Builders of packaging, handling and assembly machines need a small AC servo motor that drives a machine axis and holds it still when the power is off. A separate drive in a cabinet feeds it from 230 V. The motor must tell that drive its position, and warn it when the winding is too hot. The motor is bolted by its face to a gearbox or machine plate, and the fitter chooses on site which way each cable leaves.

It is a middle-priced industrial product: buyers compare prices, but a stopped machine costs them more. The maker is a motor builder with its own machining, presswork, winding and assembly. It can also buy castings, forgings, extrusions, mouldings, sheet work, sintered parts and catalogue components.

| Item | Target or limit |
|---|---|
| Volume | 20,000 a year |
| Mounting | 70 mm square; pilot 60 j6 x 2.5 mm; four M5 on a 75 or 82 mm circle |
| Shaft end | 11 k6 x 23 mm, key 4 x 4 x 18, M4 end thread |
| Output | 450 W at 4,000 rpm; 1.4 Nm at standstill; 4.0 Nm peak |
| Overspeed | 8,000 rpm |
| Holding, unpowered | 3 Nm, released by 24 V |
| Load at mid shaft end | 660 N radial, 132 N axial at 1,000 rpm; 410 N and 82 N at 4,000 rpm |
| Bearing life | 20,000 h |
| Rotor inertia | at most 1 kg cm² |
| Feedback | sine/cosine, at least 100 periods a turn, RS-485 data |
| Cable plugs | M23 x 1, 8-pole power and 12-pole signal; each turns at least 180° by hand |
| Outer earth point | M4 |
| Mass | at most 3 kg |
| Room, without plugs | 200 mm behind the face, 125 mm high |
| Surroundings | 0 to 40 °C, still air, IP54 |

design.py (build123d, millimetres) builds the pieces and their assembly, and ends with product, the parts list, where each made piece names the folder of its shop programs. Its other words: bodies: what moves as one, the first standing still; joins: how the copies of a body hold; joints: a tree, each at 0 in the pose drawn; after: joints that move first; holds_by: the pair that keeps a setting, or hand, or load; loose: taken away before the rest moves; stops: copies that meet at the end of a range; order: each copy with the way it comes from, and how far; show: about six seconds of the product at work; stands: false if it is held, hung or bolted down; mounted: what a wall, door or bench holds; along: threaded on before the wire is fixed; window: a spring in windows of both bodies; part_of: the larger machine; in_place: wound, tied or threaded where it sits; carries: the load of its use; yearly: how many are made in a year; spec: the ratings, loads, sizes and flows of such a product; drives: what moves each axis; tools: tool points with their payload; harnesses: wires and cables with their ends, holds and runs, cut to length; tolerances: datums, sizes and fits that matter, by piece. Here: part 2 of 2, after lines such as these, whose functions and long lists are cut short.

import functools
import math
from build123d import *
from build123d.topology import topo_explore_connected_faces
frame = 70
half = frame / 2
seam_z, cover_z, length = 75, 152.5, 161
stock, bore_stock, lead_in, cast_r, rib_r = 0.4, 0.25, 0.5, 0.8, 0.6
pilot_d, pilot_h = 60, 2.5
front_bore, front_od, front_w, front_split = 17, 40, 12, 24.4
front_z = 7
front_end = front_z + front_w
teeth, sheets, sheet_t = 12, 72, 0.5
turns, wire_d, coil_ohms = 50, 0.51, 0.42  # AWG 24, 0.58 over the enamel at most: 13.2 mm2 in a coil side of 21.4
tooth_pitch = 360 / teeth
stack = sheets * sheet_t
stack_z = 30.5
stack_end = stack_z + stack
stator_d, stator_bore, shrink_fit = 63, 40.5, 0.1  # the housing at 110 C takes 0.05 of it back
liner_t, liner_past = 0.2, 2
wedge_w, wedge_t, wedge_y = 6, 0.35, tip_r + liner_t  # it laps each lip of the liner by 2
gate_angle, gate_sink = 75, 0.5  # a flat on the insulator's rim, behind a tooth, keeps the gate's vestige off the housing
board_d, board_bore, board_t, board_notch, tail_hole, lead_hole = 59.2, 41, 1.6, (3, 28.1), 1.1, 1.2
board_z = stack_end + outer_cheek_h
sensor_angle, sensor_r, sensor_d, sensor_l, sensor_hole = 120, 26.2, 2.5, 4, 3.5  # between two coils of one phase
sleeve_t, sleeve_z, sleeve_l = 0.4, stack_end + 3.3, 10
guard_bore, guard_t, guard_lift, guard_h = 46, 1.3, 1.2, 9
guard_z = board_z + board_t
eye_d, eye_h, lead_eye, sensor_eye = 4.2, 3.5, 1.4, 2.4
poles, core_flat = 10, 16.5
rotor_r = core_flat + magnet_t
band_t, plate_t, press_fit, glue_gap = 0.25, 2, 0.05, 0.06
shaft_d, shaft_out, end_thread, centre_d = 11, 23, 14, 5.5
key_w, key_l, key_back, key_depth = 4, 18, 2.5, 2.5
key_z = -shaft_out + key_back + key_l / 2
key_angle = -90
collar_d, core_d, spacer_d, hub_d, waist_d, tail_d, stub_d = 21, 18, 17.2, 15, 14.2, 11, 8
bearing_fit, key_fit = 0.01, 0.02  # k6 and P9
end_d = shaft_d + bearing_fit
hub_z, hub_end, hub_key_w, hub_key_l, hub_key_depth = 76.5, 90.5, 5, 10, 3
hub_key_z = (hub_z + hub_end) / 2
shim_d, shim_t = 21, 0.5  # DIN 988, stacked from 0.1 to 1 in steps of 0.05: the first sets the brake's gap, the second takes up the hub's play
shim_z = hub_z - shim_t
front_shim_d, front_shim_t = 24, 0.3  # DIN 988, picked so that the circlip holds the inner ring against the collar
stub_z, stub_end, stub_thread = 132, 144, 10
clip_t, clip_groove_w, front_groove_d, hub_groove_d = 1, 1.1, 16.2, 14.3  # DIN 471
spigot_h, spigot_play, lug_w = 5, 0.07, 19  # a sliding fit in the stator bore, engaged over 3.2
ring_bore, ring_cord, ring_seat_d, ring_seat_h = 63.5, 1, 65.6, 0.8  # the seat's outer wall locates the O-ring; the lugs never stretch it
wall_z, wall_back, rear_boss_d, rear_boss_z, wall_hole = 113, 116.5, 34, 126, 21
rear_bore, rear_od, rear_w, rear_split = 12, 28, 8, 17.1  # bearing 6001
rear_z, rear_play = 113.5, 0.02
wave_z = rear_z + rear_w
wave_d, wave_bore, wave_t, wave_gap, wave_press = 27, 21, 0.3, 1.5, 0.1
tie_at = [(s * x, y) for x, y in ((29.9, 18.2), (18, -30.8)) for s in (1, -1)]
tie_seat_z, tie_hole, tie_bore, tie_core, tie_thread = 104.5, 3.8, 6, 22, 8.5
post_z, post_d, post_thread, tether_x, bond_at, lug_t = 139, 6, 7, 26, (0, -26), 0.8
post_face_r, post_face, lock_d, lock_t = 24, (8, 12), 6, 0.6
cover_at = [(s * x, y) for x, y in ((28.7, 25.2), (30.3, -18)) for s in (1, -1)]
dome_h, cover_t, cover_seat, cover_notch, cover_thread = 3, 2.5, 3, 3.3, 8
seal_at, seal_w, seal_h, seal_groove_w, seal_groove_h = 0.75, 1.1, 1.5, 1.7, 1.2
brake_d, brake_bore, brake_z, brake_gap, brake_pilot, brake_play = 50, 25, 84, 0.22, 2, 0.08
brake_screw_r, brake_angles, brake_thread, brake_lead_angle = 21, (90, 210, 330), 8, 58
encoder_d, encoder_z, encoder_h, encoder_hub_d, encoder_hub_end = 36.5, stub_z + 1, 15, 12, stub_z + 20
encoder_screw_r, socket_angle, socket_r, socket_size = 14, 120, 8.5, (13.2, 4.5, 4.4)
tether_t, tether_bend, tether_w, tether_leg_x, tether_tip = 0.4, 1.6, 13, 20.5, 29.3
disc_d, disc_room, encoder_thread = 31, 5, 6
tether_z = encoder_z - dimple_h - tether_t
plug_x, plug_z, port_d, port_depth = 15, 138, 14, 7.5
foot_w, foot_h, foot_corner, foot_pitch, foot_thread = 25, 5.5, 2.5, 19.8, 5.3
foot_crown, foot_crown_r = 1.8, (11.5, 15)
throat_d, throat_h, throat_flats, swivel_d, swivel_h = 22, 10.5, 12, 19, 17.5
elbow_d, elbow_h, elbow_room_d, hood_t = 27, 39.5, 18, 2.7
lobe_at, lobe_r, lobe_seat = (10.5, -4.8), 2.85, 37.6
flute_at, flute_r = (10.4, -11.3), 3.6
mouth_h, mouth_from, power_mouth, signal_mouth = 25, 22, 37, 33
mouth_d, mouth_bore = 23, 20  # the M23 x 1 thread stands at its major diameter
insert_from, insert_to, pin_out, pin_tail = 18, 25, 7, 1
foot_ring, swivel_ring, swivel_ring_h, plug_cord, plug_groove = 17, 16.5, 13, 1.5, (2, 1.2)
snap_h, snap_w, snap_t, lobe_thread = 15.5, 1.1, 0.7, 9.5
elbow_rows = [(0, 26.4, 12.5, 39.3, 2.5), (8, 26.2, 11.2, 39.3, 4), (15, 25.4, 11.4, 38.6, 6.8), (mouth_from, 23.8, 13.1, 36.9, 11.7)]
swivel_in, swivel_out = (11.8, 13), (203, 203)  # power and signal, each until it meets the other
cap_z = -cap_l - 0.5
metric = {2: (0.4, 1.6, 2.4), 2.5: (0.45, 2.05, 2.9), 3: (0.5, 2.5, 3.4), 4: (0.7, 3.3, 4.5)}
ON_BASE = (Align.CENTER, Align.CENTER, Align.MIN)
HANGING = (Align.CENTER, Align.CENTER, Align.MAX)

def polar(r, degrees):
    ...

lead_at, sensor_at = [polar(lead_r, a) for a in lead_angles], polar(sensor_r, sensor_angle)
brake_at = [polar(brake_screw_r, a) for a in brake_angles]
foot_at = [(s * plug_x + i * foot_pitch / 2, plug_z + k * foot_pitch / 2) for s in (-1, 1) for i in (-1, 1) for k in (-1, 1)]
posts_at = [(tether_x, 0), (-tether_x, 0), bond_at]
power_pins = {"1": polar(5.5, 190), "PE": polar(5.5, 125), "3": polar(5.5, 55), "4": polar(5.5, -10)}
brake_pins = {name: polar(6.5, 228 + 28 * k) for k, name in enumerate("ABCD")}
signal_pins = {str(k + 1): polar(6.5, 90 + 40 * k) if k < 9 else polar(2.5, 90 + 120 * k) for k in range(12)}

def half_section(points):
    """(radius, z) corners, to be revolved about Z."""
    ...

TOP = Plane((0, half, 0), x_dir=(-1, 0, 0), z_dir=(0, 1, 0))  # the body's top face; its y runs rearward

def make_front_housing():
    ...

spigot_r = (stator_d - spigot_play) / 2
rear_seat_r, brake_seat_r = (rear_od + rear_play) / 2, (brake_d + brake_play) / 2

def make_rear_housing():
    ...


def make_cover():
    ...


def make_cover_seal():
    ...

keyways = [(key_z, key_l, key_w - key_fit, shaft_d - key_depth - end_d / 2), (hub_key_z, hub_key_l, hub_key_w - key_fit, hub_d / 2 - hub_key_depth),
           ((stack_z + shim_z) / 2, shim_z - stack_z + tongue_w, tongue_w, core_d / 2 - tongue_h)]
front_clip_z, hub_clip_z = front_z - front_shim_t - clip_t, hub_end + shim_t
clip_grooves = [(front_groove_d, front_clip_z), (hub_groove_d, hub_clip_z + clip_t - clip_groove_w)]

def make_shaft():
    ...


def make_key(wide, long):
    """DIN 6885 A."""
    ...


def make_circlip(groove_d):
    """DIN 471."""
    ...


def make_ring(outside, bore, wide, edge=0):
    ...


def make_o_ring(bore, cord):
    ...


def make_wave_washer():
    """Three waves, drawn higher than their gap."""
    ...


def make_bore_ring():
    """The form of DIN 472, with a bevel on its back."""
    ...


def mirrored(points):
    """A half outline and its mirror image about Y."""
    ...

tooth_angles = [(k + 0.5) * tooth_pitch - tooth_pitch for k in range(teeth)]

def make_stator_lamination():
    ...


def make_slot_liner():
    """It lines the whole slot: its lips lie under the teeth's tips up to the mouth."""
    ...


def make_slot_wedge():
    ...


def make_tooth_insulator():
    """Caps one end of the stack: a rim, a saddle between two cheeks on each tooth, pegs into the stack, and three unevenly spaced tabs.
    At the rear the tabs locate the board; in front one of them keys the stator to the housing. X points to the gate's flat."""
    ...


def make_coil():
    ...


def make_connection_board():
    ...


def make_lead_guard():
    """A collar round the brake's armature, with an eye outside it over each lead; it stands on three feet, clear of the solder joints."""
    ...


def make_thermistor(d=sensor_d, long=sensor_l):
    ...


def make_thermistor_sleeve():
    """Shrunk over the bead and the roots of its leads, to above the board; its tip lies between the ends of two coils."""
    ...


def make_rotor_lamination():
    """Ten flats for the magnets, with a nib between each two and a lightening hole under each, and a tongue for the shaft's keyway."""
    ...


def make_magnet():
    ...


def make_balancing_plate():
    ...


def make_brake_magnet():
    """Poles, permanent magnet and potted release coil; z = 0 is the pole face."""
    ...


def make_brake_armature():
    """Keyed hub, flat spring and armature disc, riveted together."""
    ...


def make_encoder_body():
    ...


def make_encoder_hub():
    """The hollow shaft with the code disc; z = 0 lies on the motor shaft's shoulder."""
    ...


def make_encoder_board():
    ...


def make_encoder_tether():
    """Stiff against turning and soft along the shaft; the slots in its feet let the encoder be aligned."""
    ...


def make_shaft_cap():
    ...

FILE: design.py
def make_connector_base():
    with BuildPart() as base:
        with BuildSketch():
            RectangleRounded(foot_w, foot_w, foot_corner)
        extrude(amount=foot_h + foot_crown)
        crown = [(foot_crown_r[0], foot_h + foot_crown), (foot_crown_r[1], foot_h), (foot_w, foot_h), (foot_w, foot_h + foot_crown)]
        revolve(half_section(crown), Axis.Z, mode=Mode.SUBTRACT)
        with Locations((0, 0, foot_h)):
            with GridLocations(foot_pitch, foot_pitch, 2, 2):
                Cylinder(2.95, 3, align=ON_BASE, mode=Mode.SUBTRACT)
                Hole(metric[3][2] / 2 - 0.1)
        with BuildSketch():
            RegularPolygon(throat_d / 2, throat_flats)
        extrude(amount=throat_h - 0.05)
        r, ring = swivel_d / 2 - 0.03, swivel_d / 2 - plug_groove[1]
        revolve(half_section([(0, foot_h), (r, foot_h), (r, swivel_h - lead_in), (r - lead_in, swivel_h), (0, swivel_h)]), Axis.Z)
        Cylinder(port_d / 2, swivel_h, align=ON_BASE, mode=Mode.SUBTRACT)
        with BuildSketch(Plane.XZ):
            with Locations(((foot_ring + plug_cord) / 2, plug_groove[1] / 2)):
                Rectangle(*plug_groove)
            for z, wide in ((swivel_ring_h, plug_groove[0]), (snap_h, snap_t + 0.05)):
                with Locations((ring + 1, z)):
                    Rectangle(2, wide)
        revolve(axis=Axis.Z, mode=Mode.SUBTRACT)
    return base.part


def make_snap_ring():
    with BuildPart() as ring:
        with BuildSketch(Plane.XZ):
            with Locations((swivel_d / 2, 0)):
                Rectangle(snap_w, snap_t)
        revolve(axis=Axis.Z, revolution_arc=330)
    return ring.part


MOUTH = Plane((0, 0, mouth_h), x_dir=(-1, 0, 0), z_dir=(0, 1, 0))  # across a connector's mouth, at the swivel's axis
lobes = [(s * lobe_at[0], lobe_at[1]) for s in (1, -1)]


@functools.cache
def elbow():
    """The swivelling shell, before it is parted into barrel and hood."""
    with BuildPart() as shell:
        with BuildSketch(Plane.XZ) as section:
            Polygon((0, throat_h), (throat_d / 2 + 0.5, throat_h), (elbow_d / 2, throat_h + 2.5), (elbow_d / 2, elbow_h), (0, elbow_h), align=None)
            fillet(section.vertices().group_by(Axis.X)[-1].sort_by(Axis.Y)[0], 6)
            fillet(section.vertices().group_by(Axis.X)[-1].sort_by(Axis.Y)[-1], 1.5)
        revolve(axis=Axis.Z)
        for y, wide, low, high, corner in elbow_rows:
            with BuildSketch(MOUTH.offset(y)):
                with Locations((0, (low + high) / 2 - mouth_h)):
                    RectangleRounded(wide, high - low, corner)
        loft()
        for z, inward in ((throat_h + 1, 3.4), (throat_h + 4, 1), (throat_h + 8, 0), (lobe_seat, 0)):  # the screws' lobes run into the flanks
            with BuildSketch(Plane.XY.offset(z)):
                with Locations((0, -lobe_r)):
                    RectangleRounded(2 * (lobe_at[0] + lobe_r - inward), -2 * lobe_at[1] - inward, lobe_r)
        loft(ruled=True)
        with Locations(*[(x, y, lobe_seat) for x, y in lobes]):
            Cylinder(lobe_r - 0.2, 3, align=ON_BASE, mode=Mode.SUBTRACT)
        with Locations(*mirrored([flute_at])):  # flutes for the driver of the foot's screws
            Cylinder(flute_r, elbow_h - hood_t, align=ON_BASE, mode=Mode.SUBTRACT)
        with BuildSketch(Plane.XY.offset(elbow_h)):
            with PolarLocations(elbow_d / 2 - 2.6, 2, 251, 76):
                Rectangle(1.4, 5.4)
        extrude(amount=-1.2, mode=Mode.SUBTRACT)
        Cylinder(swivel_d / 2, elbow_h - hood_t, align=ON_BASE, mode=Mode.SUBTRACT)
        with Locations((0, 0, snap_h)):
            Cylinder((swivel_d + snap_w) / 2 + 0.05, snap_t + 0.1, mode=Mode.SUBTRACT)
        with Locations((0, 0, throat_h)):
            Cone(swivel_d / 2 + 0.6, swivel_d / 2, 1, align=ON_BASE, mode=Mode.SUBTRACT)
        with Locations(MOUTH):
            Cylinder(elbow_room_d / 2, mouth_from, align=ON_BASE, mode=Mode.SUBTRACT)
    return shell.part


def barrel_side():
    """Seen from the side, what belongs to the barrel; the rest is the hood."""
    with BuildSketch(Plane.YZ) as side:
        top = elbow_h - hood_t
        Polygon((-elbow_d, 0), (elbow_d / 2 + 1, 0), (elbow_d / 2 + 1, swivel_h), (0.5, top - 2.5), (-9, top - 2.5), (-10, top), (-elbow_d, top), align=None)
    return side.sketch


def make_connector_barrel():
    with BuildPart() as barrel:
        add(elbow())
        extrude(barrel_side(), elbow_d, both=True, mode=Mode.INTERSECT)
        with Locations(*[(x, y, lobe_seat) for x, y in lobes]):
            Hole(1, lobe_thread)
    return barrel.part


def make_hood(mouth_to):
    with BuildPart() as hood:
        add(elbow())
        extrude(barrel_side(), elbow_d, both=True, mode=Mode.SUBTRACT)
        with Locations(MOUTH.offset(mouth_from)):
            Cylinder(mouth_d / 2 - 0.6, 2, align=ON_BASE)
        with Locations(MOUTH.offset(mouth_to)):
            Cylinder(mouth_d / 2, mouth_to - mouth_from - 2, align=HANGING)
        chamfer(hood.faces().sort_by(Axis.Y)[-1].edges(), lead_in)
        with Locations(MOUTH.offset(insert_from)):
            Cylinder(mouth_bore / 2, mouth_to, align=ON_BASE, mode=Mode.SUBTRACT)
        with Locations(*[(x, y, lobe_seat) for x, y in lobes]):
            Hole(metric[2][2] / 2 - 0.1, 5)
    return hood.part


def make_insert(thick_pins, thin_pins):
    with BuildPart() as insert:
        with BuildSketch():
            Circle(mouth_bore / 2 + 0.02)
            for pins, d in ((thick_pins, 2), (thin_pins, 1)):
                for place in pins.values():
                    with Locations(place):
                        Circle(d / 2 - 0.01, mode=Mode.SUBTRACT)
        extrude(amount=insert_to - insert_from)
    return insert.part


def make_contact(d):
    with BuildPart() as pin:
        Cylinder(d / 2, pin_tail + insert_to - insert_from + pin_out, align=ON_BASE)
        fillet(pin.edges().sort_by(Axis.Z)[-1], 0.4 * d)
    return pin.part


def make_pan_screw(d, long):
    """ISO 7045."""
    head_d, head_h = {2: (4, 1.6), 2.5: (5, 2.1), 3: (5.6, 2.4)}[d]
    with BuildPart() as screw:
        Cylinder(head_d / 2, head_h, align=ON_BASE)
        fillet(screw.edges().sort_by(Axis.Z)[-1], head_h * 0.55)
        Cylinder(d / 2, long, align=HANGING)
        with Locations((0, 0, head_h)):
            Box(d, d / 4, head_h, mode=Mode.SUBTRACT)
            Box(d / 4, d, head_h, mode=Mode.SUBTRACT)
    return screw.part


def make_cap_screw(d, long):
    """ISO 4762."""
    head_d, key = {2.5: (4.5, 2), 3: (5.5, 2.5), 4: (7, 3)}[d]
    with BuildPart() as screw:
        Cylinder(head_d / 2, d, align=ON_BASE)
        Cylinder(d / 2, long, align=HANGING)
        with BuildSketch(Plane.XY.offset(d)):
            RegularPolygon(key / 2, 6, major_radius=False)
        extrude(amount=-0.55 * d, mode=Mode.SUBTRACT)
    return screw.part


MOTOR = Plane((0, 0, half), x_dir=(-1, 0, 0), z_dir=(0, 1, 0)).location
ROTOR = MOTOR * Rot(0, 0, key_angle)
TEETH = [MOTOR * Rot(0, 0, a - 90) for a in tooth_angles]
SLOTS = [MOTOR * Rot(0, 0, k * tooth_pitch - 90) for k in range(teeth)]
POWER, SIGNAL = PLUGS = [Pos(s * plug_x, plug_z, frame) for s in (-1, 1)]
INSERT, CONTACT = MOUTH.offset(insert_from).location, MOUTH.offset(insert_from - pin_tail).location
FLIP = Rot(0, 180, 0)

if __name__ == "__main__":
    stator_lamination, rotor_lamination, magnet, plate = make_stator_lamination(), make_rotor_lamination(), make_magnet(), make_balancing_plate()
    liner, wedge, insulator, coil = make_slot_liner(), make_slot_wedge(), make_tooth_insulator(), make_coil()
    base, barrel, snap_ring, thick_pin, thin_pin = make_connector_base(), make_connector_barrel(), make_snap_ring(), make_contact(2), make_contact(1)
    assembly = Compound(children=[
        MOTOR * make_front_housing(),  # Front housing-1
        MOTOR * make_rear_housing(),  # Rear housing-1
        MOTOR * make_cover(),  # Cover-1
        MOTOR * Pos(0, 0, cover_z - (seal_h - seal_groove_h) / 2) * make_cover_seal(),  # Cover seal-1
        MOTOR * Pos(0, 0, seam_z - ring_seat_h / 2) * make_o_ring(ring_bore, ring_cord),  # Housing O-ring-1
        *[MOTOR * Pos(x, y, tie_seat_z) * make_cap_screw(3, 35) for x, y in tie_at],  # Housing screw
        *[MOTOR * Pos(x, y, cover_z + cover_seat) * make_pan_screw(3, 10) for x, y in cover_at],  # Cover screw
        MOTOR * Pos(0, 0, front_z) * make_ring(front_od, front_split + 0.1, front_w, 0.3),  # Front bearing outer-1
        ROTOR * Pos(0, 0, front_z) * make_ring(front_split, front_bore, front_w),  # Front bearing inner-1
        MOTOR * Pos(0, 0, front_end) * make_bore_ring(),  # Bore ring-1
        ROTOR * Pos(0, 0, front_z - front_shim_t) * make_ring(front_shim_d, front_bore + 0.1, front_shim_t),  # Front shim-1
        ROTOR * Pos(0, 0, front_clip_z) * make_circlip(front_groove_d),  # Front circlip-1
        MOTOR * Pos(0, 0, rear_z) * make_ring(rear_od, rear_split + 0.1, rear_w, 0.3),  # Rear bearing outer-1
        ROTOR * Pos(0, 0, rear_z) * make_ring(rear_split, rear_bore, rear_w),  # Rear bearing inner-1
        MOTOR * Pos(0, 0, wave_z - wave_press) * make_wave_washer(),  # Wave washer-1
        *[MOTOR * Pos(0, 0, stack_z + k * sheet_t) * stator_lamination for k in range(sheets)],  # Stator lamination
        *[slot * Pos(0, 0, stack_z - liner_past) * liner for slot in SLOTS],  # Slot liner
        *[slot * TOP.offset(wedge_y - half).location * Pos(0, stack_z + stack / 2) * wedge for slot in SLOTS],  # Slot wedge
        *[MOTOR * end * Rot(0, 0, gate_angle) * insulator for end in (Pos(0, 0, stack_z) * FLIP, Pos(0, 0, stack_end))],  # Tooth insulator
        *[tooth * Pos(0, 0, stack_z + stack / 2) * coil for tooth in TEETH],  # Coil
        MOTOR * Pos(0, 0, board_z) * make_connection_board(),  # Connection board-1
        MOTOR * Pos(*sensor_at, sleeve_z + sleeve_t) * make_thermistor(),  # Thermistor-1
        MOTOR * Pos(*sensor_at, sleeve_z) * make_thermistor_sleeve(),  # Thermistor sleeve-1
        MOTOR * Pos(0, 0, guard_z) * make_lead_guard(),  # Lead guard-1
        ROTOR * make_shaft(),  # Shaft-1
        *[ROTOR * Pos(0, 0, stack_z + k * sheet_t) * rotor_lamination for k in range(sheets)],  # Rotor lamination
        *[ROTOR * Rot(0, 0, k * 360 / poles) * Pos(0, core_flat, stack_z) * magnet for k in range(poles)],  # Magnet
        *[ROTOR * Pos(0, 0, z) * plate for z in (stack_z - plate_t, stack_end)],  # Balancing plate
        ROTOR * Pos(0, 0, stack_z - plate_t) * make_ring(2 * (rotor_r + band_t), 2 * rotor_r, stack + 2 * plate_t),  # Rotor band-1
        ROTOR * TOP.offset(keyways[0][3] - half).location * Pos(0, key_z) * make_key(key_w, key_l),  # Shaft key-1
        ROTOR * Pos(0, 0, cap_z) * make_shaft_cap(),  # Shaft cap-1
        ROTOR * TOP.offset(keyways[1][3] - half).location * Pos(0, hub_key_z) * make_key(hub_key_w, hub_key_l),  # Brake key-1
        ROTOR * Pos(0, 0, hub_z) * make_brake_armature(),  # Brake armature-1
        *[ROTOR * Pos(0, 0, z) * make_ring(shim_d, hub_d + 0.1, shim_t) for z in (shim_z, hub_end)],  # Brake shim
        ROTOR * Pos(0, 0, hub_clip_z) * make_circlip(hub_groove_d),  # Brake circlip-1
        MOTOR * Pos(0, 0, brake_z) * make_brake_magnet(),  # Brake body-1
        *[MOTOR * Pos(x, y, wall_back) * make_cap_screw(3, 10) for x, y in brake_at],  # Brake screw
        MOTOR * Pos(0, 0, encoder_z) * make_encoder_body(),  # Encoder body-1
        MOTOR * Pos(0, 0, encoder_z + encoder_h) * make_encoder_board(),  # Encoder board-1
        ROTOR * Pos(0, 0, stub_z) * make_encoder_hub(),  # Encoder hub-1
        ROTOR * Pos(0, 0, encoder_hub_end) * make_cap_screw(4, 16),  # Encoder bolt-1
        MOTOR * Pos(0, 0, tether_z) * make_encoder_tether(),  # Encoder tether-1
        *[MOTOR * Pos(0, s * encoder_screw_r, encoder_z - tether_t) * FLIP * make_pan_screw(2.5, 5) for s in (1, -1)],  # Encoder screw
        *[MOTOR * Pos(x, y, post_z + tether_t) * make_pan_screw(3, 6) for x, y in posts_at[:2]],  # Tether screw
        MOTOR * Pos(*bond_at, post_z + lug_t) * make_ring(lock_d, 3.2, lock_t),  # Earth washer-1
        MOTOR * Pos(*bond_at, post_z + lug_t + lock_t) * make_pan_screw(3, 6),  # Earth screw-1
        *[plug * base for plug in PLUGS],  # Connector base
        *[plug * Pos(0, 0, plug_groove[1] / 2) * make_o_ring(foot_ring, plug_cord) for plug in PLUGS],  # Base O-ring
        *[Pos(x, y, frame + foot_h) * make_pan_screw(3, 10) for x, y in foot_at],  # Connector screw
        *[plug * Pos(0, 0, swivel_ring_h) * make_o_ring(swivel_ring, plug_cord) for plug in PLUGS],  # Swivel O-ring
        *[plug * Pos(0, 0, snap_h) * snap_ring for plug in PLUGS],  # Swivel snap ring
        *[plug * barrel for plug in PLUGS],  # Connector barrel
        POWER * make_hood(power_mouth),  # Power hood-1
        SIGNAL * make_hood(signal_mouth),  # Signal hood-1
        *[plug * Pos(x, y, lobe_seat) * make_pan_screw(2, 8) for plug in PLUGS for x, y in lobes],  # Hood screw
        POWER * INSERT * make_insert(power_pins, brake_pins),  # Power insert-1
        SIGNAL * INSERT * make_insert({}, signal_pins),  # Signal insert-1
        *[POWER * CONTACT * Pos(place) * thick_pin for place in power_pins.values()],  # Power contact
        *[plug * CONTACT * Pos(place) * thin_pin for plug, pins in ((POWER, brake_pins), (SIGNAL, signal_pins)) for place in pins.values()],  # Signal contact
    ])


def at(x, y, z, place=MOTOR):
    """A point of the motor, or of another place, in the product's frame."""
    return [round(v, 2) for v in (place * Pos(x, y, z)).position]


def copies(name, last, first=1):
    return [f"{name}-{k}" for k in range(first, last + 1)]


def put(names, way, travel):
    return {"put": [names] if isinstance(names, str) else names, "from": way, "travel": travel}


def thread(d, start, end, male=False):
    return {"male": male, "d": d, "pitch": metric[d][0], "from": list(start), "to": list(end)}


def band(d, z, size, **more):
    """The tolerance of a diameter about a piece's axis, on the size as drawn."""
    return {"at": [0, -d / 2, z], "size": size, **more}


def made(folder, material, finish, **more):
    return {"folder": folder, "material": material, "finish": finish, **more}


def bought(name, material, finish, grams, **more):
    return {"bought": name, "material": material, "finish": finish, "grams": grams, **more}


def braided(*via):
    """A glass braid guards the wires at the edges of window and port and in the swivel, and gives the silicone in the window its grip"""
    return {"via": list(via), "cover": "white braid"}


def eye(place):
    """The impregnating resin sets each lead in its eye of the guard"""
    return {"by": "Lead guard-1", "at": at(*place, guard_z + guard_h - eye_h / 2), "along": REAR, "after": "Lead guard-1"}


def service_loop(side):
    """Its 40 mm of spare wire let an insert be loaded outside its hood's mouth, and are drawn back beside the encoder"""
    return [at(side * x, y, z) for x, y, z in ((21, 15, 129), (22.5, 11, 140), (19, 13, 150), (14, 22, 151), (15, 29, 141))]


def contacts(plug, insert, pins):
    return {"on": insert, "by": "solder", "at": at(0, 0, 0, plug * CONTACT), "out": FRONT, "pins": {name: at(*place, 0, plug * CONTACT) for name, place in pins.items()}}


FRONT, REAR, UP = [0, -1, 0], [0, 1, 0], [0, 0, 1]
KEY_WAY = [round(math.sin(math.radians(key_angle)), 3), 0, round(math.cos(math.radians(key_angle)), 3)]
PAINT, PLATED = "black paint", "nickel"
ENCODER = "optical sin/cos encoder, 128 periods, RS-485, 7 to 12 V 60 mA, hollow shaft 8"
stator_sheets, rotor_sheets = copies("Stator lamination", sheets), copies("Rotor lamination", sheets)
power_contacts, signal_contacts = copies("Power contact", 4) + copies("Signal contact", 4), copies("Signal contact", 16, 5)
# The encoder's wires: net, pin of the connector, colour, amps
feedback = [("US", 10, "red", 0.06), ("SIN", 8, "white", 0.01), ("REFSIN", 4, "brown", 0.01), ("COS", 9, "pink", 0.01),
            ("REFCOS", 5, "black", 0.01), ("GND", 11, "blue", 0.06), ("DATA+", 6, "grey", 0.02), ("DATA-", 7, "green", 0.02)]

product = {
    "name": "AC servo motor, 70 mm flange, with holding brake",
    "yearly": 20000,
    "pieces": {
        "Front housing": made("front_housing", "aluminium A380", PAINT),  # mounting face, pilot and earth pad are masked and stay bright
        "Rear housing": made("rear_housing", "aluminium A380", PAINT),
        "Cover": made("cover", "aluminium A380", PAINT),
        "Cover seal": made("cover_seal", "rubber FKM", "black rubber"),
        "Stator lamination": made("stator_lamination", "electrical steel M400-50A", "steel"),  # stamped 63.3 across; drawn as ground in the bonded stack
        "Slot liner": made("slot_liner", "PET", "white plastic"),
        "Slot wedge": made("slot_wedge", "PET", "white plastic"),
        "Tooth insulator": made("tooth_insulator", "PPS-GF40", "black plastic"),  # PPS is V0 by nature, and bears class F
        "Lead guard": made("lead_guard", "PPS-GF40", "black plastic"),
        "Connection board": made("connection_board", "FR4", "green plastic"),
        "Shaft": made("shaft", "steel C45", "steel"),
        "Rotor lamination": made("rotor_lamination", "electrical steel M400-50A", "steel"),
        "Balancing plate": made("balancing_plate", "brass C260", "brass"),
        "Encoder tether": made("encoder_tether", "stainless spring steel 301", "stainless steel"),
        "Shaft cap": made("shaft_cap", "LDPE", "#d8c414 plastic", flexible=True),
        "Coil": bought(f"enamelled copper wire {wire_d}, grade 2, 200 C: {turns} turns, {coil_ohms} ohm", "copper", "copper", 9.3),
        "Rotor band": bought("glass banding tape in epoxy, 0.25 thick", "glass", "#d9d6b8 plastic", 2),
        "Magnet": bought("NdFeB loaf magnet N42SH 36 x 9.6 x 3", "steel", "nickel", 6.5),
        "Thermistor": bought("PTC thermistor 145 C, DIN 44081, in an epoxy bead, with 600 V leads", "resin", "blue plastic", 0.04),
        "Thermistor sleeve": bought("heat-shrink end cap, three plies, class F, reinforced insulation 4 kV", "PET", "#d9a441 plastic", 0.05),
        "Front bearing outer": {"bought": "BEARING 6203"},
        "Front bearing inner": {"bought": "BEARING 6203"},
        "Rear bearing outer": {"bought": "BEARING 6001"},
        "Rear bearing inner": {"bought": "BEARING 6001"},
        "Wave washer": bought("wave spring washer for bearing 6001, 21 x 27 x 0.3, 3 high free, 60 N", "spring steel", "blackened steel", 0.5, flexible=True),
        "Bore ring": bought("bevelled circlip for a bore, 40 x 1.75, 15 degrees", "spring steel", "blackened steel", 4.7, flexible=True),
        "Front shim": bought("shim ring DIN 988 17 x 24 x 0.3", "steel", "steel", 0.5),
        "Front circlip": bought("circlip DIN 471 17 x 1", "spring steel", "blackened steel", 0.8, flexible=True),
        "Brake circlip": bought("circlip DIN 471 15 x 1", "spring steel", "blackened steel", 0.7, flexible=True),
        "Brake shim": bought("shim ring DIN 988 15 x 21 x 0.5", "steel", "steel", 0.7),
        "Shaft key": bought("parallel key DIN 6885 A 4 x 4 x 18", "steel C45", "steel", 2.1),
        "Brake key": bought("parallel key DIN 6885 A 5 x 5 x 10", "steel C45", "steel", 1.7),
        "Brake body": bought("permanent-magnet holding brake 3 Nm, 24 V 7 W: magnet body with leads", "steel", "zinc steel", 320,
                             threads=[thread(3, (x, y, wall_z - brake_z), (x, y, wall_z - brake_z - brake_thread)) for x, y in brake_at]),
        "Brake armature": bought("armature with flat spring and keyed hub, bore 15, for the holding brake", "steel", "blackened steel", 58),
        "Encoder body": bought(ENCODER, "aluminium", "aluminium", 50, threads=[thread(2.5, (0, s * encoder_screw_r, 0), (0, s * encoder_screw_r, encoder_thread)) for s in (1, -1)]),
        "Encoder board": bought(ENCODER, "FR4", "green plastic", 8),
        "Encoder hub": bought(ENCODER, "stainless steel", "stainless steel", 18),
        # Each receptacle is bought whole, with its seals, insert and contacts, and opened for wiring
        "Connector base": bought("flange 25 x 25 of an angled rotatable M23 receptacle", "zinc", PLATED, 28),
        "Connector barrel": bought("swivel barrel of an angled rotatable M23 receptacle", "zinc", PLATED, 40,
                                   threads=[thread(2, (x, y, elbow_h - hood_t - 2.5), (x, y, lobe_seat - lobe_thread)) for x, y in lobes]),
        "Power hood": bought("hood of an angled M23 power receptacle", "zinc", PLATED, 46),
        "Signal hood": bought("hood of an angled M23 signal receptacle", "zinc", PLATED, 44),
        "Swivel snap ring": bought("snap ring of an angled rotatable M23 receptacle", "spring steel", "stainless steel", 0.4, flexible=True),
        "Power insert": bought("M23 power insert, 3 + PE + 4 poles, 630 V 28 A", "PA6-GF30", "black plastic", 3),
        "Signal insert": bought("M23 signal insert, 12 poles, 160 V 7 A", "PA6-GF30", "black plastic", 3),
        "Power contact": bought("gold-plated contact pin 2 mm", "brass", "gold", 0.4),
        "Signal contact": bought("gold-plated contact pin 1 mm", "brass", "gold", 0.1),
        "Housing O-ring": {"bought": f"ORING {ring_bore}x{ring_cord}", "material": "rubber FKM"},
        "Base O-ring": {"bought": "ORING 17x1.5", "material": "rubber FKM"},
        "Swivel O-ring": {"bought": "ORING 16.5x1.5", "material": "rubber FKM"},
        "Earth washer": bought("serrated lock washer DIN 6798 A 3.2", "spring steel", "zinc steel", 0.06),
        "Housing screw": {"bought": "ISO4762 M3x35"},
        "Brake screw": {"bought": "ISO4762 M3x10"},
        "Encoder bolt": {"bought": "ISO4762 M4x16"},
        "Encoder screw": {"bought": "ISO7045 M2.5x5"},
        "Tether screw": {"bought": "ISO7045 M3x6"},
        "Earth screw": {"bought": "ISO7045 M3x6"},
        "Cover screw": {"bought": "ISO7045 M3x10"},
        "Connector screw": {"bought": "ISO7045 M3x10"},
        "Hood screw": {"bought": "ISO7045 M2x8"},
    },
    "bodies": {
        "frame": ["Front housing-1"],
        "rotor": ["Shaft-1", *rotor_sheets, *copies("Magnet", poles), *copies("Balancing plate", 2), "Rotor band-1", "Front bearing inner-1", "Rear bearing inner-1", "Front shim-1", "Front circlip-1",
                  "Shaft key-1", "Brake key-1", "Brake armature-1", *copies("Brake shim", 2), "Brake circlip-1", "Encoder hub-1", "Encoder bolt-1"],
        "cap": ["Shaft cap-1"],
        "power elbow": ["Connector barrel-1", "Power hood-1", "Power insert-1", *power_contacts, *copies("Hood screw", 2)],
        "signal elbow": ["Connector barrel-2", "Signal hood-1", "Signal insert-1", *signal_contacts, *copies("Hood screw", 4, 3)],
    },
    "joins": [
        # The stack is bonded by its baking varnish and shrunk in; the impregnating resin glues the winding's parts
        *[[a, b, "glue"] for pile in (stator_sheets, rotor_sheets) for a, b in zip(pile, pile[1:])],
        *[[sheet, "Front housing-1", "press"] for sheet in stator_sheets],
        *[[part, stator_sheets[0], "glue"] for part in (*copies("Slot liner", teeth), "Tooth insulator-1")],
        ["Tooth insulator-2", stator_sheets[-1], "glue"],
        *[[f"Coil-{k}", part, "glue"] for k in range(1, teeth + 1) for part in ("Tooth insulator-1", f"Slot wedge-{k}")],
        *[[part, "Connection board-1", "glue"] for part in ("Tooth insulator-2", "Thermistor sleeve-1", "Lead guard-1")],
        *[[part, "Connection board-1", "solder"] for part in copies("Coil", teeth)],
        ["Thermistor-1", "Thermistor sleeve-1", "glue"],
        *[[sheet, "Shaft-1", "glue"] for sheet in rotor_sheets],
        # Each magnet is glued along its flat of the whole core too, and epoxy fills the room under the band
        *[[part, other, "glue"] for part in copies("Magnet", poles) for other in ("Rotor band-1", *copies("Balancing plate", 2))],
        *[["Rotor band-1", part, "glue"] for part in copies("Balancing plate", 2)],
        *[[part, "Shaft-1", "press"] for part in (*copies("Balancing plate", 2), "Front bearing inner-1", "Rear bearing inner-1", "Shaft key-1", "Brake key-1")],
        ["Bore ring-1", "Front housing-1", "snap"],
        *[[f"Swivel snap ring-{k}", f"Connector base-{k}", "snap"] for k in (1, 2)],
        ["Power insert-1", "Power hood-1", "press"],
        ["Signal insert-1", "Signal hood-1", "press"],
        *[[pin, "Power insert-1", "press"] for pin in power_contacts],
        *[[pin, "Signal insert-1", "press"] for pin in signal_contacts],
    ],
    "joints": [
        {"name": "shaft", "type": "hinge", "on": "frame", "moves": "rotor", "at": at(0, 0, front_z + front_w / 2), "axis": REAR},
        {"name": "cap", "type": "slide", "on": "rotor", "moves": "cap", "at": at(0, 0, key_z), "axis": FRONT, "range": [0, 40], "loose": True},
        {"name": "power swivel", "type": "hinge", "on": "frame", "moves": "power elbow", "at": at(0, 0, swivel_ring_h, POWER), "axis": UP,
         "range": [-swivel_in[0], swivel_out[0]], "holds_by": ["Swivel O-ring-1", "Connector barrel-1"]},
        {"name": "signal swivel", "type": "hinge", "on": "frame", "moves": "signal elbow", "at": at(0, 0, swivel_ring_h, SIGNAL), "axis": UP,
         "range": [-swivel_out[1], swivel_in[1]], "holds_by": ["Swivel O-ring-2", "Connector barrel-2"]},
    ],
    "stops": [
        {"joint": "power swivel", "at": -swivel_in[0], "between": ["Power hood-1", "Signal hood-1"]},
        {"joint": "power swivel", "at": swivel_out[0], "between": ["Power hood-1", "Connector barrel-2"]},
        {"joint": "signal swivel", "at": swivel_in[1], "between": ["Signal hood-1", "Power hood-1"]},
        {"joint": "signal swivel", "at": -swivel_out[1], "between": ["Signal hood-1", "Connector barrel-1"]},
    ],
    # Rated is the torque at standstill, which falls to 1.1 at the rated 4,000 rpm; the rotor bears 8,000 rpm
    "drives": [{"joint": "shaft", "by": ["Coil-1", "Magnet-1"], "rated": 1.4, "peak": 4.0, "speed": 4000 * 6, "brake": True}],
    "tools": [{"on": "Shaft-1", "at": at(0, 0, key_z), "payload_kg": 42}],  # 410 N across the shaft at rated speed
    # Rails, all from the drive in its cabinet, which also holds the fuses, the current limit and the stop circuit:
    #   U, V, W  230 V, 2.85 A, 9.6 A peak: power pins 1, 4, 3, to J1 to J3 of the connection board and the coils
    #   PE       power pin PE, to the earth screw in the rear housing
    #   brake    24 V, 0.29 A from the drive's brake output: power pins A and B, to the release coil
    #   encoder  10 V, 0.06 A: signal pins 10 and 11; sine, cosine and data on 4 to 9, to the drive's encoder input
    #   PTC      signal pins 1 and 2, to the drive's temperature input
    "harnesses": [
        {"name": "Power", "after": "Power insert-1",
         "ends": {"plug": contacts(POWER, "Power insert-1", power_pins | brake_pins),
                  **{phase: {"board": "Connection board-1", "ref": f"J{k + 1}", "out": REAR, "after": "Connection board-1"} for k, phase in enumerate("uvw")},
                  "brake": {"on": "Brake body-1", "by": "lead", "at": at(*polar(23.7, brake_lead_angle), wall_z), "out": REAR, "row": [0.85, 0, 0.53], "pitch": 1.1},
                  "earth": {"on": "Earth screw-1", "by": "ring M3", "at": at(*bond_at, post_z), "out": [-0.94, 0, 0.34], "row": REAR}},
         "holds": {**{f"{phase} eye": eye(place) for phase, place in zip("uvw", lead_at)},
                   "gather": {"at": at(*polar(28.5, brake_lead_angle), 104), "along": REAR},
                   "window": {"by": "glue", "on": "Rear housing-1", "at": at(16, 25, 121), "along": REAR, "after": "Housing screw-1"},
                   "throat": {"at": at(0, 0, 5, POWER), "along": UP}},
         "runs": [["u", 6.3, "u eye", 26, "gather"], ["v", 6.3, "v eye", 21, "gather"], ["w", 6.3, "w eye", 27, "gather"], braided("gather", 18, "window"),
                  ["brake", 15, "window"], braided("window", 70, *service_loop(1), "throat"),
                  braided("earth", 76, at(21, -12, 144), at(23, 0, 145), at(21, 13, 143), at(16, 27, 140), "throat"), braided("throat", 34, "plug")],
         "wires": [["U", "u.1", "plug.1", "AWG20 PTFE 600 V brown", 2.85], ["V", "v.1", "plug.4", "AWG20 PTFE 600 V black", 2.85], ["W", "w.1", "plug.3", "AWG20 PTFE 600 V grey", 2.85],
                   ["PE", "earth.1", "plug.PE", "AWG20 PTFE 600 V green-yellow"],
                   ["BR+", "brake.1", "plug.A", "AWG26 PTFE red", 0.29], ["BR-", "brake.2", "plug.B", "AWG26 PTFE blue", 0.29]]},
        {"name": "Feedback", "after": "Signal insert-1",
         "ends": {"plug": contacts(SIGNAL, "Signal insert-1", signal_pins),
                  "encoder": {"on": "Encoder board-1", "by": "JST GH 8", "at": at(*polar(socket_r + socket_size[1], socket_angle), encoder_z + encoder_h + board_t + socket_size[2] / 2),
                              "out": [0.5, 0, 0.866], "row": [0.866, 0, -0.5]},
                  "ptc": {"on": "Thermistor-1", "by": "lead", "at": at(*sensor_at, sleeve_z + sleeve_t + sensor_l), "out": REAR, "row": [-0.866, 0, 0.5], "pitch": 1}},
         "holds": {"eye": eye(sensor_at),
                   "dab": {"by": "glue", "on": "Rear housing-1", "at": at(-18, 26, 121), "along": REAR, "after": "Housing screw-1"},
                   "throat": {"at": at(0, 0, 5, SIGNAL), "along": UP}},
         "runs": [["ptc", 9.7, "eye"], braided("eye", 39, "dab"), braided("dab", 70, *service_loop(-1), "throat"),
                  {"via": ["encoder", 31, "throat"], "cover": "twisted"}, braided("throat", 34, "plug")],
         "wires": [*[[net, f"encoder.{k + 1}", f"plug.{pin}", f"AWG28 PTFE {colour}", amps] for k, (net, pin, colour, amps) in enumerate(feedback)],
                   ["PTC1", "ptc.1", "plug.1", "AWG26 PTFE 600 V white", 0.002], ["PTC2", "ptc.2", "plug.2", "AWG26 PTFE 600 V black", 0.002]]},
    ],
    "order": [
        put("Front housing-1", UP, 80),
        {"group": "sensor", "steps": [put("Thermistor-1", UP, 10), put("Thermistor sleeve-1", FRONT, 15)]},
        {"group": "stator", "steps": [
            *[put(sheet, REAR, 5) for sheet in stator_sheets],
            put(copies("Slot liner", teeth), REAR, 40),
            put("Tooth insulator-1", FRONT, 10),
            put("Tooth insulator-2", REAR, 10),
            {"put": copies("Coil", teeth), "in_place": "wound"},
            put(copies("Slot wedge", teeth), REAR, 45),
            put("Connection board-1", REAR, 10),
            put("@sensor", REAR, 12),
            put("Lead guard-1", REAR, 12)]},
        put("@stator", REAR, 60),  # impregnated, into the housing at 180 C; the mandrel keys in a slot's mouth, the nest in the three blind holes
        put(["Front bearing outer-1", "Front bearing inner-1"], REAR, 85),
        put("Bore ring-1", REAR, 75),  # a plunger pushes it through a thin guide sleeve
        {"group": "rotor", "steps": [
            put("Shaft-1", UP, 30),
            put("Balancing plate-1", REAR, 120),  # both plates go on hot
            *[put(sheet, REAR, 115) for sheet in rotor_sheets],
            put(copies("Magnet", poles), REAR, 115),
            put("Balancing plate-2", REAR, 85),
            {"put": ["Rotor band-1"], "in_place": "wound"},
            put("Brake shim-1", REAR, 70),  # picked by the depths of bearing and pole face under the joint
            put("Brake key-1", KEY_WAY, 20),
            put("Brake armature-1", REAR, 70),
            put("Brake shim-2", REAR, 55),
            put("Brake circlip-1", REAR, 55)]},
        {"group": "rear end", "steps": [
            put("Rear housing-1", UP, 80),
            put("Wave washer-1", FRONT, 55),
            put(["Rear bearing outer-1", "Rear bearing inner-1"], FRONT, 55),
            put("Brake body-1", FRONT, 45),
            put(copies("Brake screw", 3), REAR, 50),
            put("@rotor", FRONT, 75)]},  # the ram bears on the shaft's drive end; a sleeve backs the rear bearing's inner ring through the wall's hole
        put("Housing O-ring-1", REAR, 15),  # a film of grease keeps it in its seat
        # The unpowered brake holds the rotor in the rear end; the two braids are drawn through the windows before the magnets enter the stator
        put("@rear end", REAR, 115),  # the ram bears on the shaft's encoder end; a sleeve backs the front bearing's inner ring through the seal seat
        put("Front shim-1", FRONT, 35),
        put("Front circlip-1", FRONT, 35),
        put(copies("Housing screw", 4), REAR, 90),
        {"group": "encoder", "steps": [
            put(["Encoder body-1", "Encoder board-1", "Encoder hub-1"], UP, 40),
            put("Encoder tether-1", FRONT, 20),
            put(copies("Encoder screw", 2), FRONT, 10)]},
        put("@encoder", REAR, 30),
        put("Encoder bolt-1", REAR, 25),
        put(copies("Tether screw", 2), REAR, 25),
        put(copies("Base O-ring", 2), UP, 10),
        put(copies("Connector base", 2), UP, 10),
        put(copies("Connector screw", 8), UP, 25),
        put(copies("Swivel O-ring", 2), UP, 10),
        put(copies("Swivel snap ring", 2), UP, 10),
        put(copies("Connector barrel", 2), UP, 15),
        put(["Power hood-1", "Signal hood-1"], UP, 30),
        put(copies("Hood screw", 4), UP, 15),
        # The leads hang out of the mouths to be crimped and loaded; the earth lead and the encoder's come crimped, are drawn in by their free ends, and are made fast last
        {"group": "power insert", "steps": [put("Power insert-1", UP, 25), put(power_contacts, FRONT, 25)]},
        put("@power insert", REAR, 25),
        {"group": "signal insert", "steps": [put("Signal insert-1", UP, 25), put(signal_contacts, FRONT, 25)]},
        put("@signal insert", REAR, 25),
        {"group": "earth", "steps": [put("Earth screw-1", UP, 10), put("Earth washer-1", FRONT, 10)]},
        put("@earth", REAR, 25),
        {"group": "cover", "steps": [put("Cover-1", UP, 30), put("Cover seal-1", FRONT, 10)]},
        put("@cover", REAR, 30),
        put(copies("Cover screw", 4), REAR, 35),
        put("Shaft key-1", KEY_WAY, 40),
        put("Shaft cap-1", FRONT, 30),
    ],
    "show": [
        {"move": {"cap": 40, "power swivel": 120, "signal swivel": -120}, "seconds": 1},
        {"move": {"shaft": 90}, "seconds": 0.5},
        {"move": {"shaft": 180}, "seconds": 0.5},
        {"move": {"shaft": 1080}, "seconds": 2, "steady": True},
        {"move": {"shaft": 0}, "seconds": 1.5},
        {"move": {"cap": 0, "power swivel": 0, "signal swivel": 0}, "seconds": 1},
    ],

    "tolerances": {
        "Shaft": {"features": [band(end_d, key_z, [-0.009, 0.002]),  # 11 k6
                               band(front_bore + bearing_fit, front_z + front_w / 2, "h5"), band(rear_bore + bearing_fit, rear_z + rear_w / 2, "h5"),  # within 17 k6 and 12 k6
                               *[band(d, z + clip_groove_w / 2, "h11", ra=1.6) for d, z in clip_grooves]]},  # DIN 471
        "Front housing": {"features": [band(pilot_d, -pilot_h / 2, [-0.007, 0.012], position=0.08, ra=1.6),  # 60 j6
                                       band(stator_d, stack_z + stack / 2, [-0.015, 0.004])]},  # 63 K6
        "Stator lamination": {"features": [band(stator_d + shrink_fit, sheet_t / 2, [-0.01, 0.01])]},  # ground as a bonded stack
        "Rear housing": {"features": [band(2 * rear_seat_r, rear_z + rear_w / 2, [-0.013, 0]),  # 28 G6
                                      band(2 * spigot_r, seam_z - spigot_h / 2, "h8")]},
    },
    "carries": [{"on": ["Shaft-1"], "newtons": 660}],
    "stands": False,
    "mounted": ["Front housing-1"],
    "part_of": "machine axis",
    "spec": {"size": [frame, None, frame + elbow_h], "grams": 2600, "volts": 230, "watts": 450, "ip": 54,
             "mates": [["Front housing-1", "PCD 82"], ["Front housing-1", "PCD 75"], ["Shaft-1", "M4"]],
             "loads": [{"on": "Shaft-1", "newtons": 660, "way": [0, 0, -1], "at": at(0, 0, key_z)}, {"on": "Shaft-1", "newtons": 132, "way": REAR, "at": at(0, 0, -shaft_out)},
                       {"joint": "shaft", "newton_metres": 4}]},
}
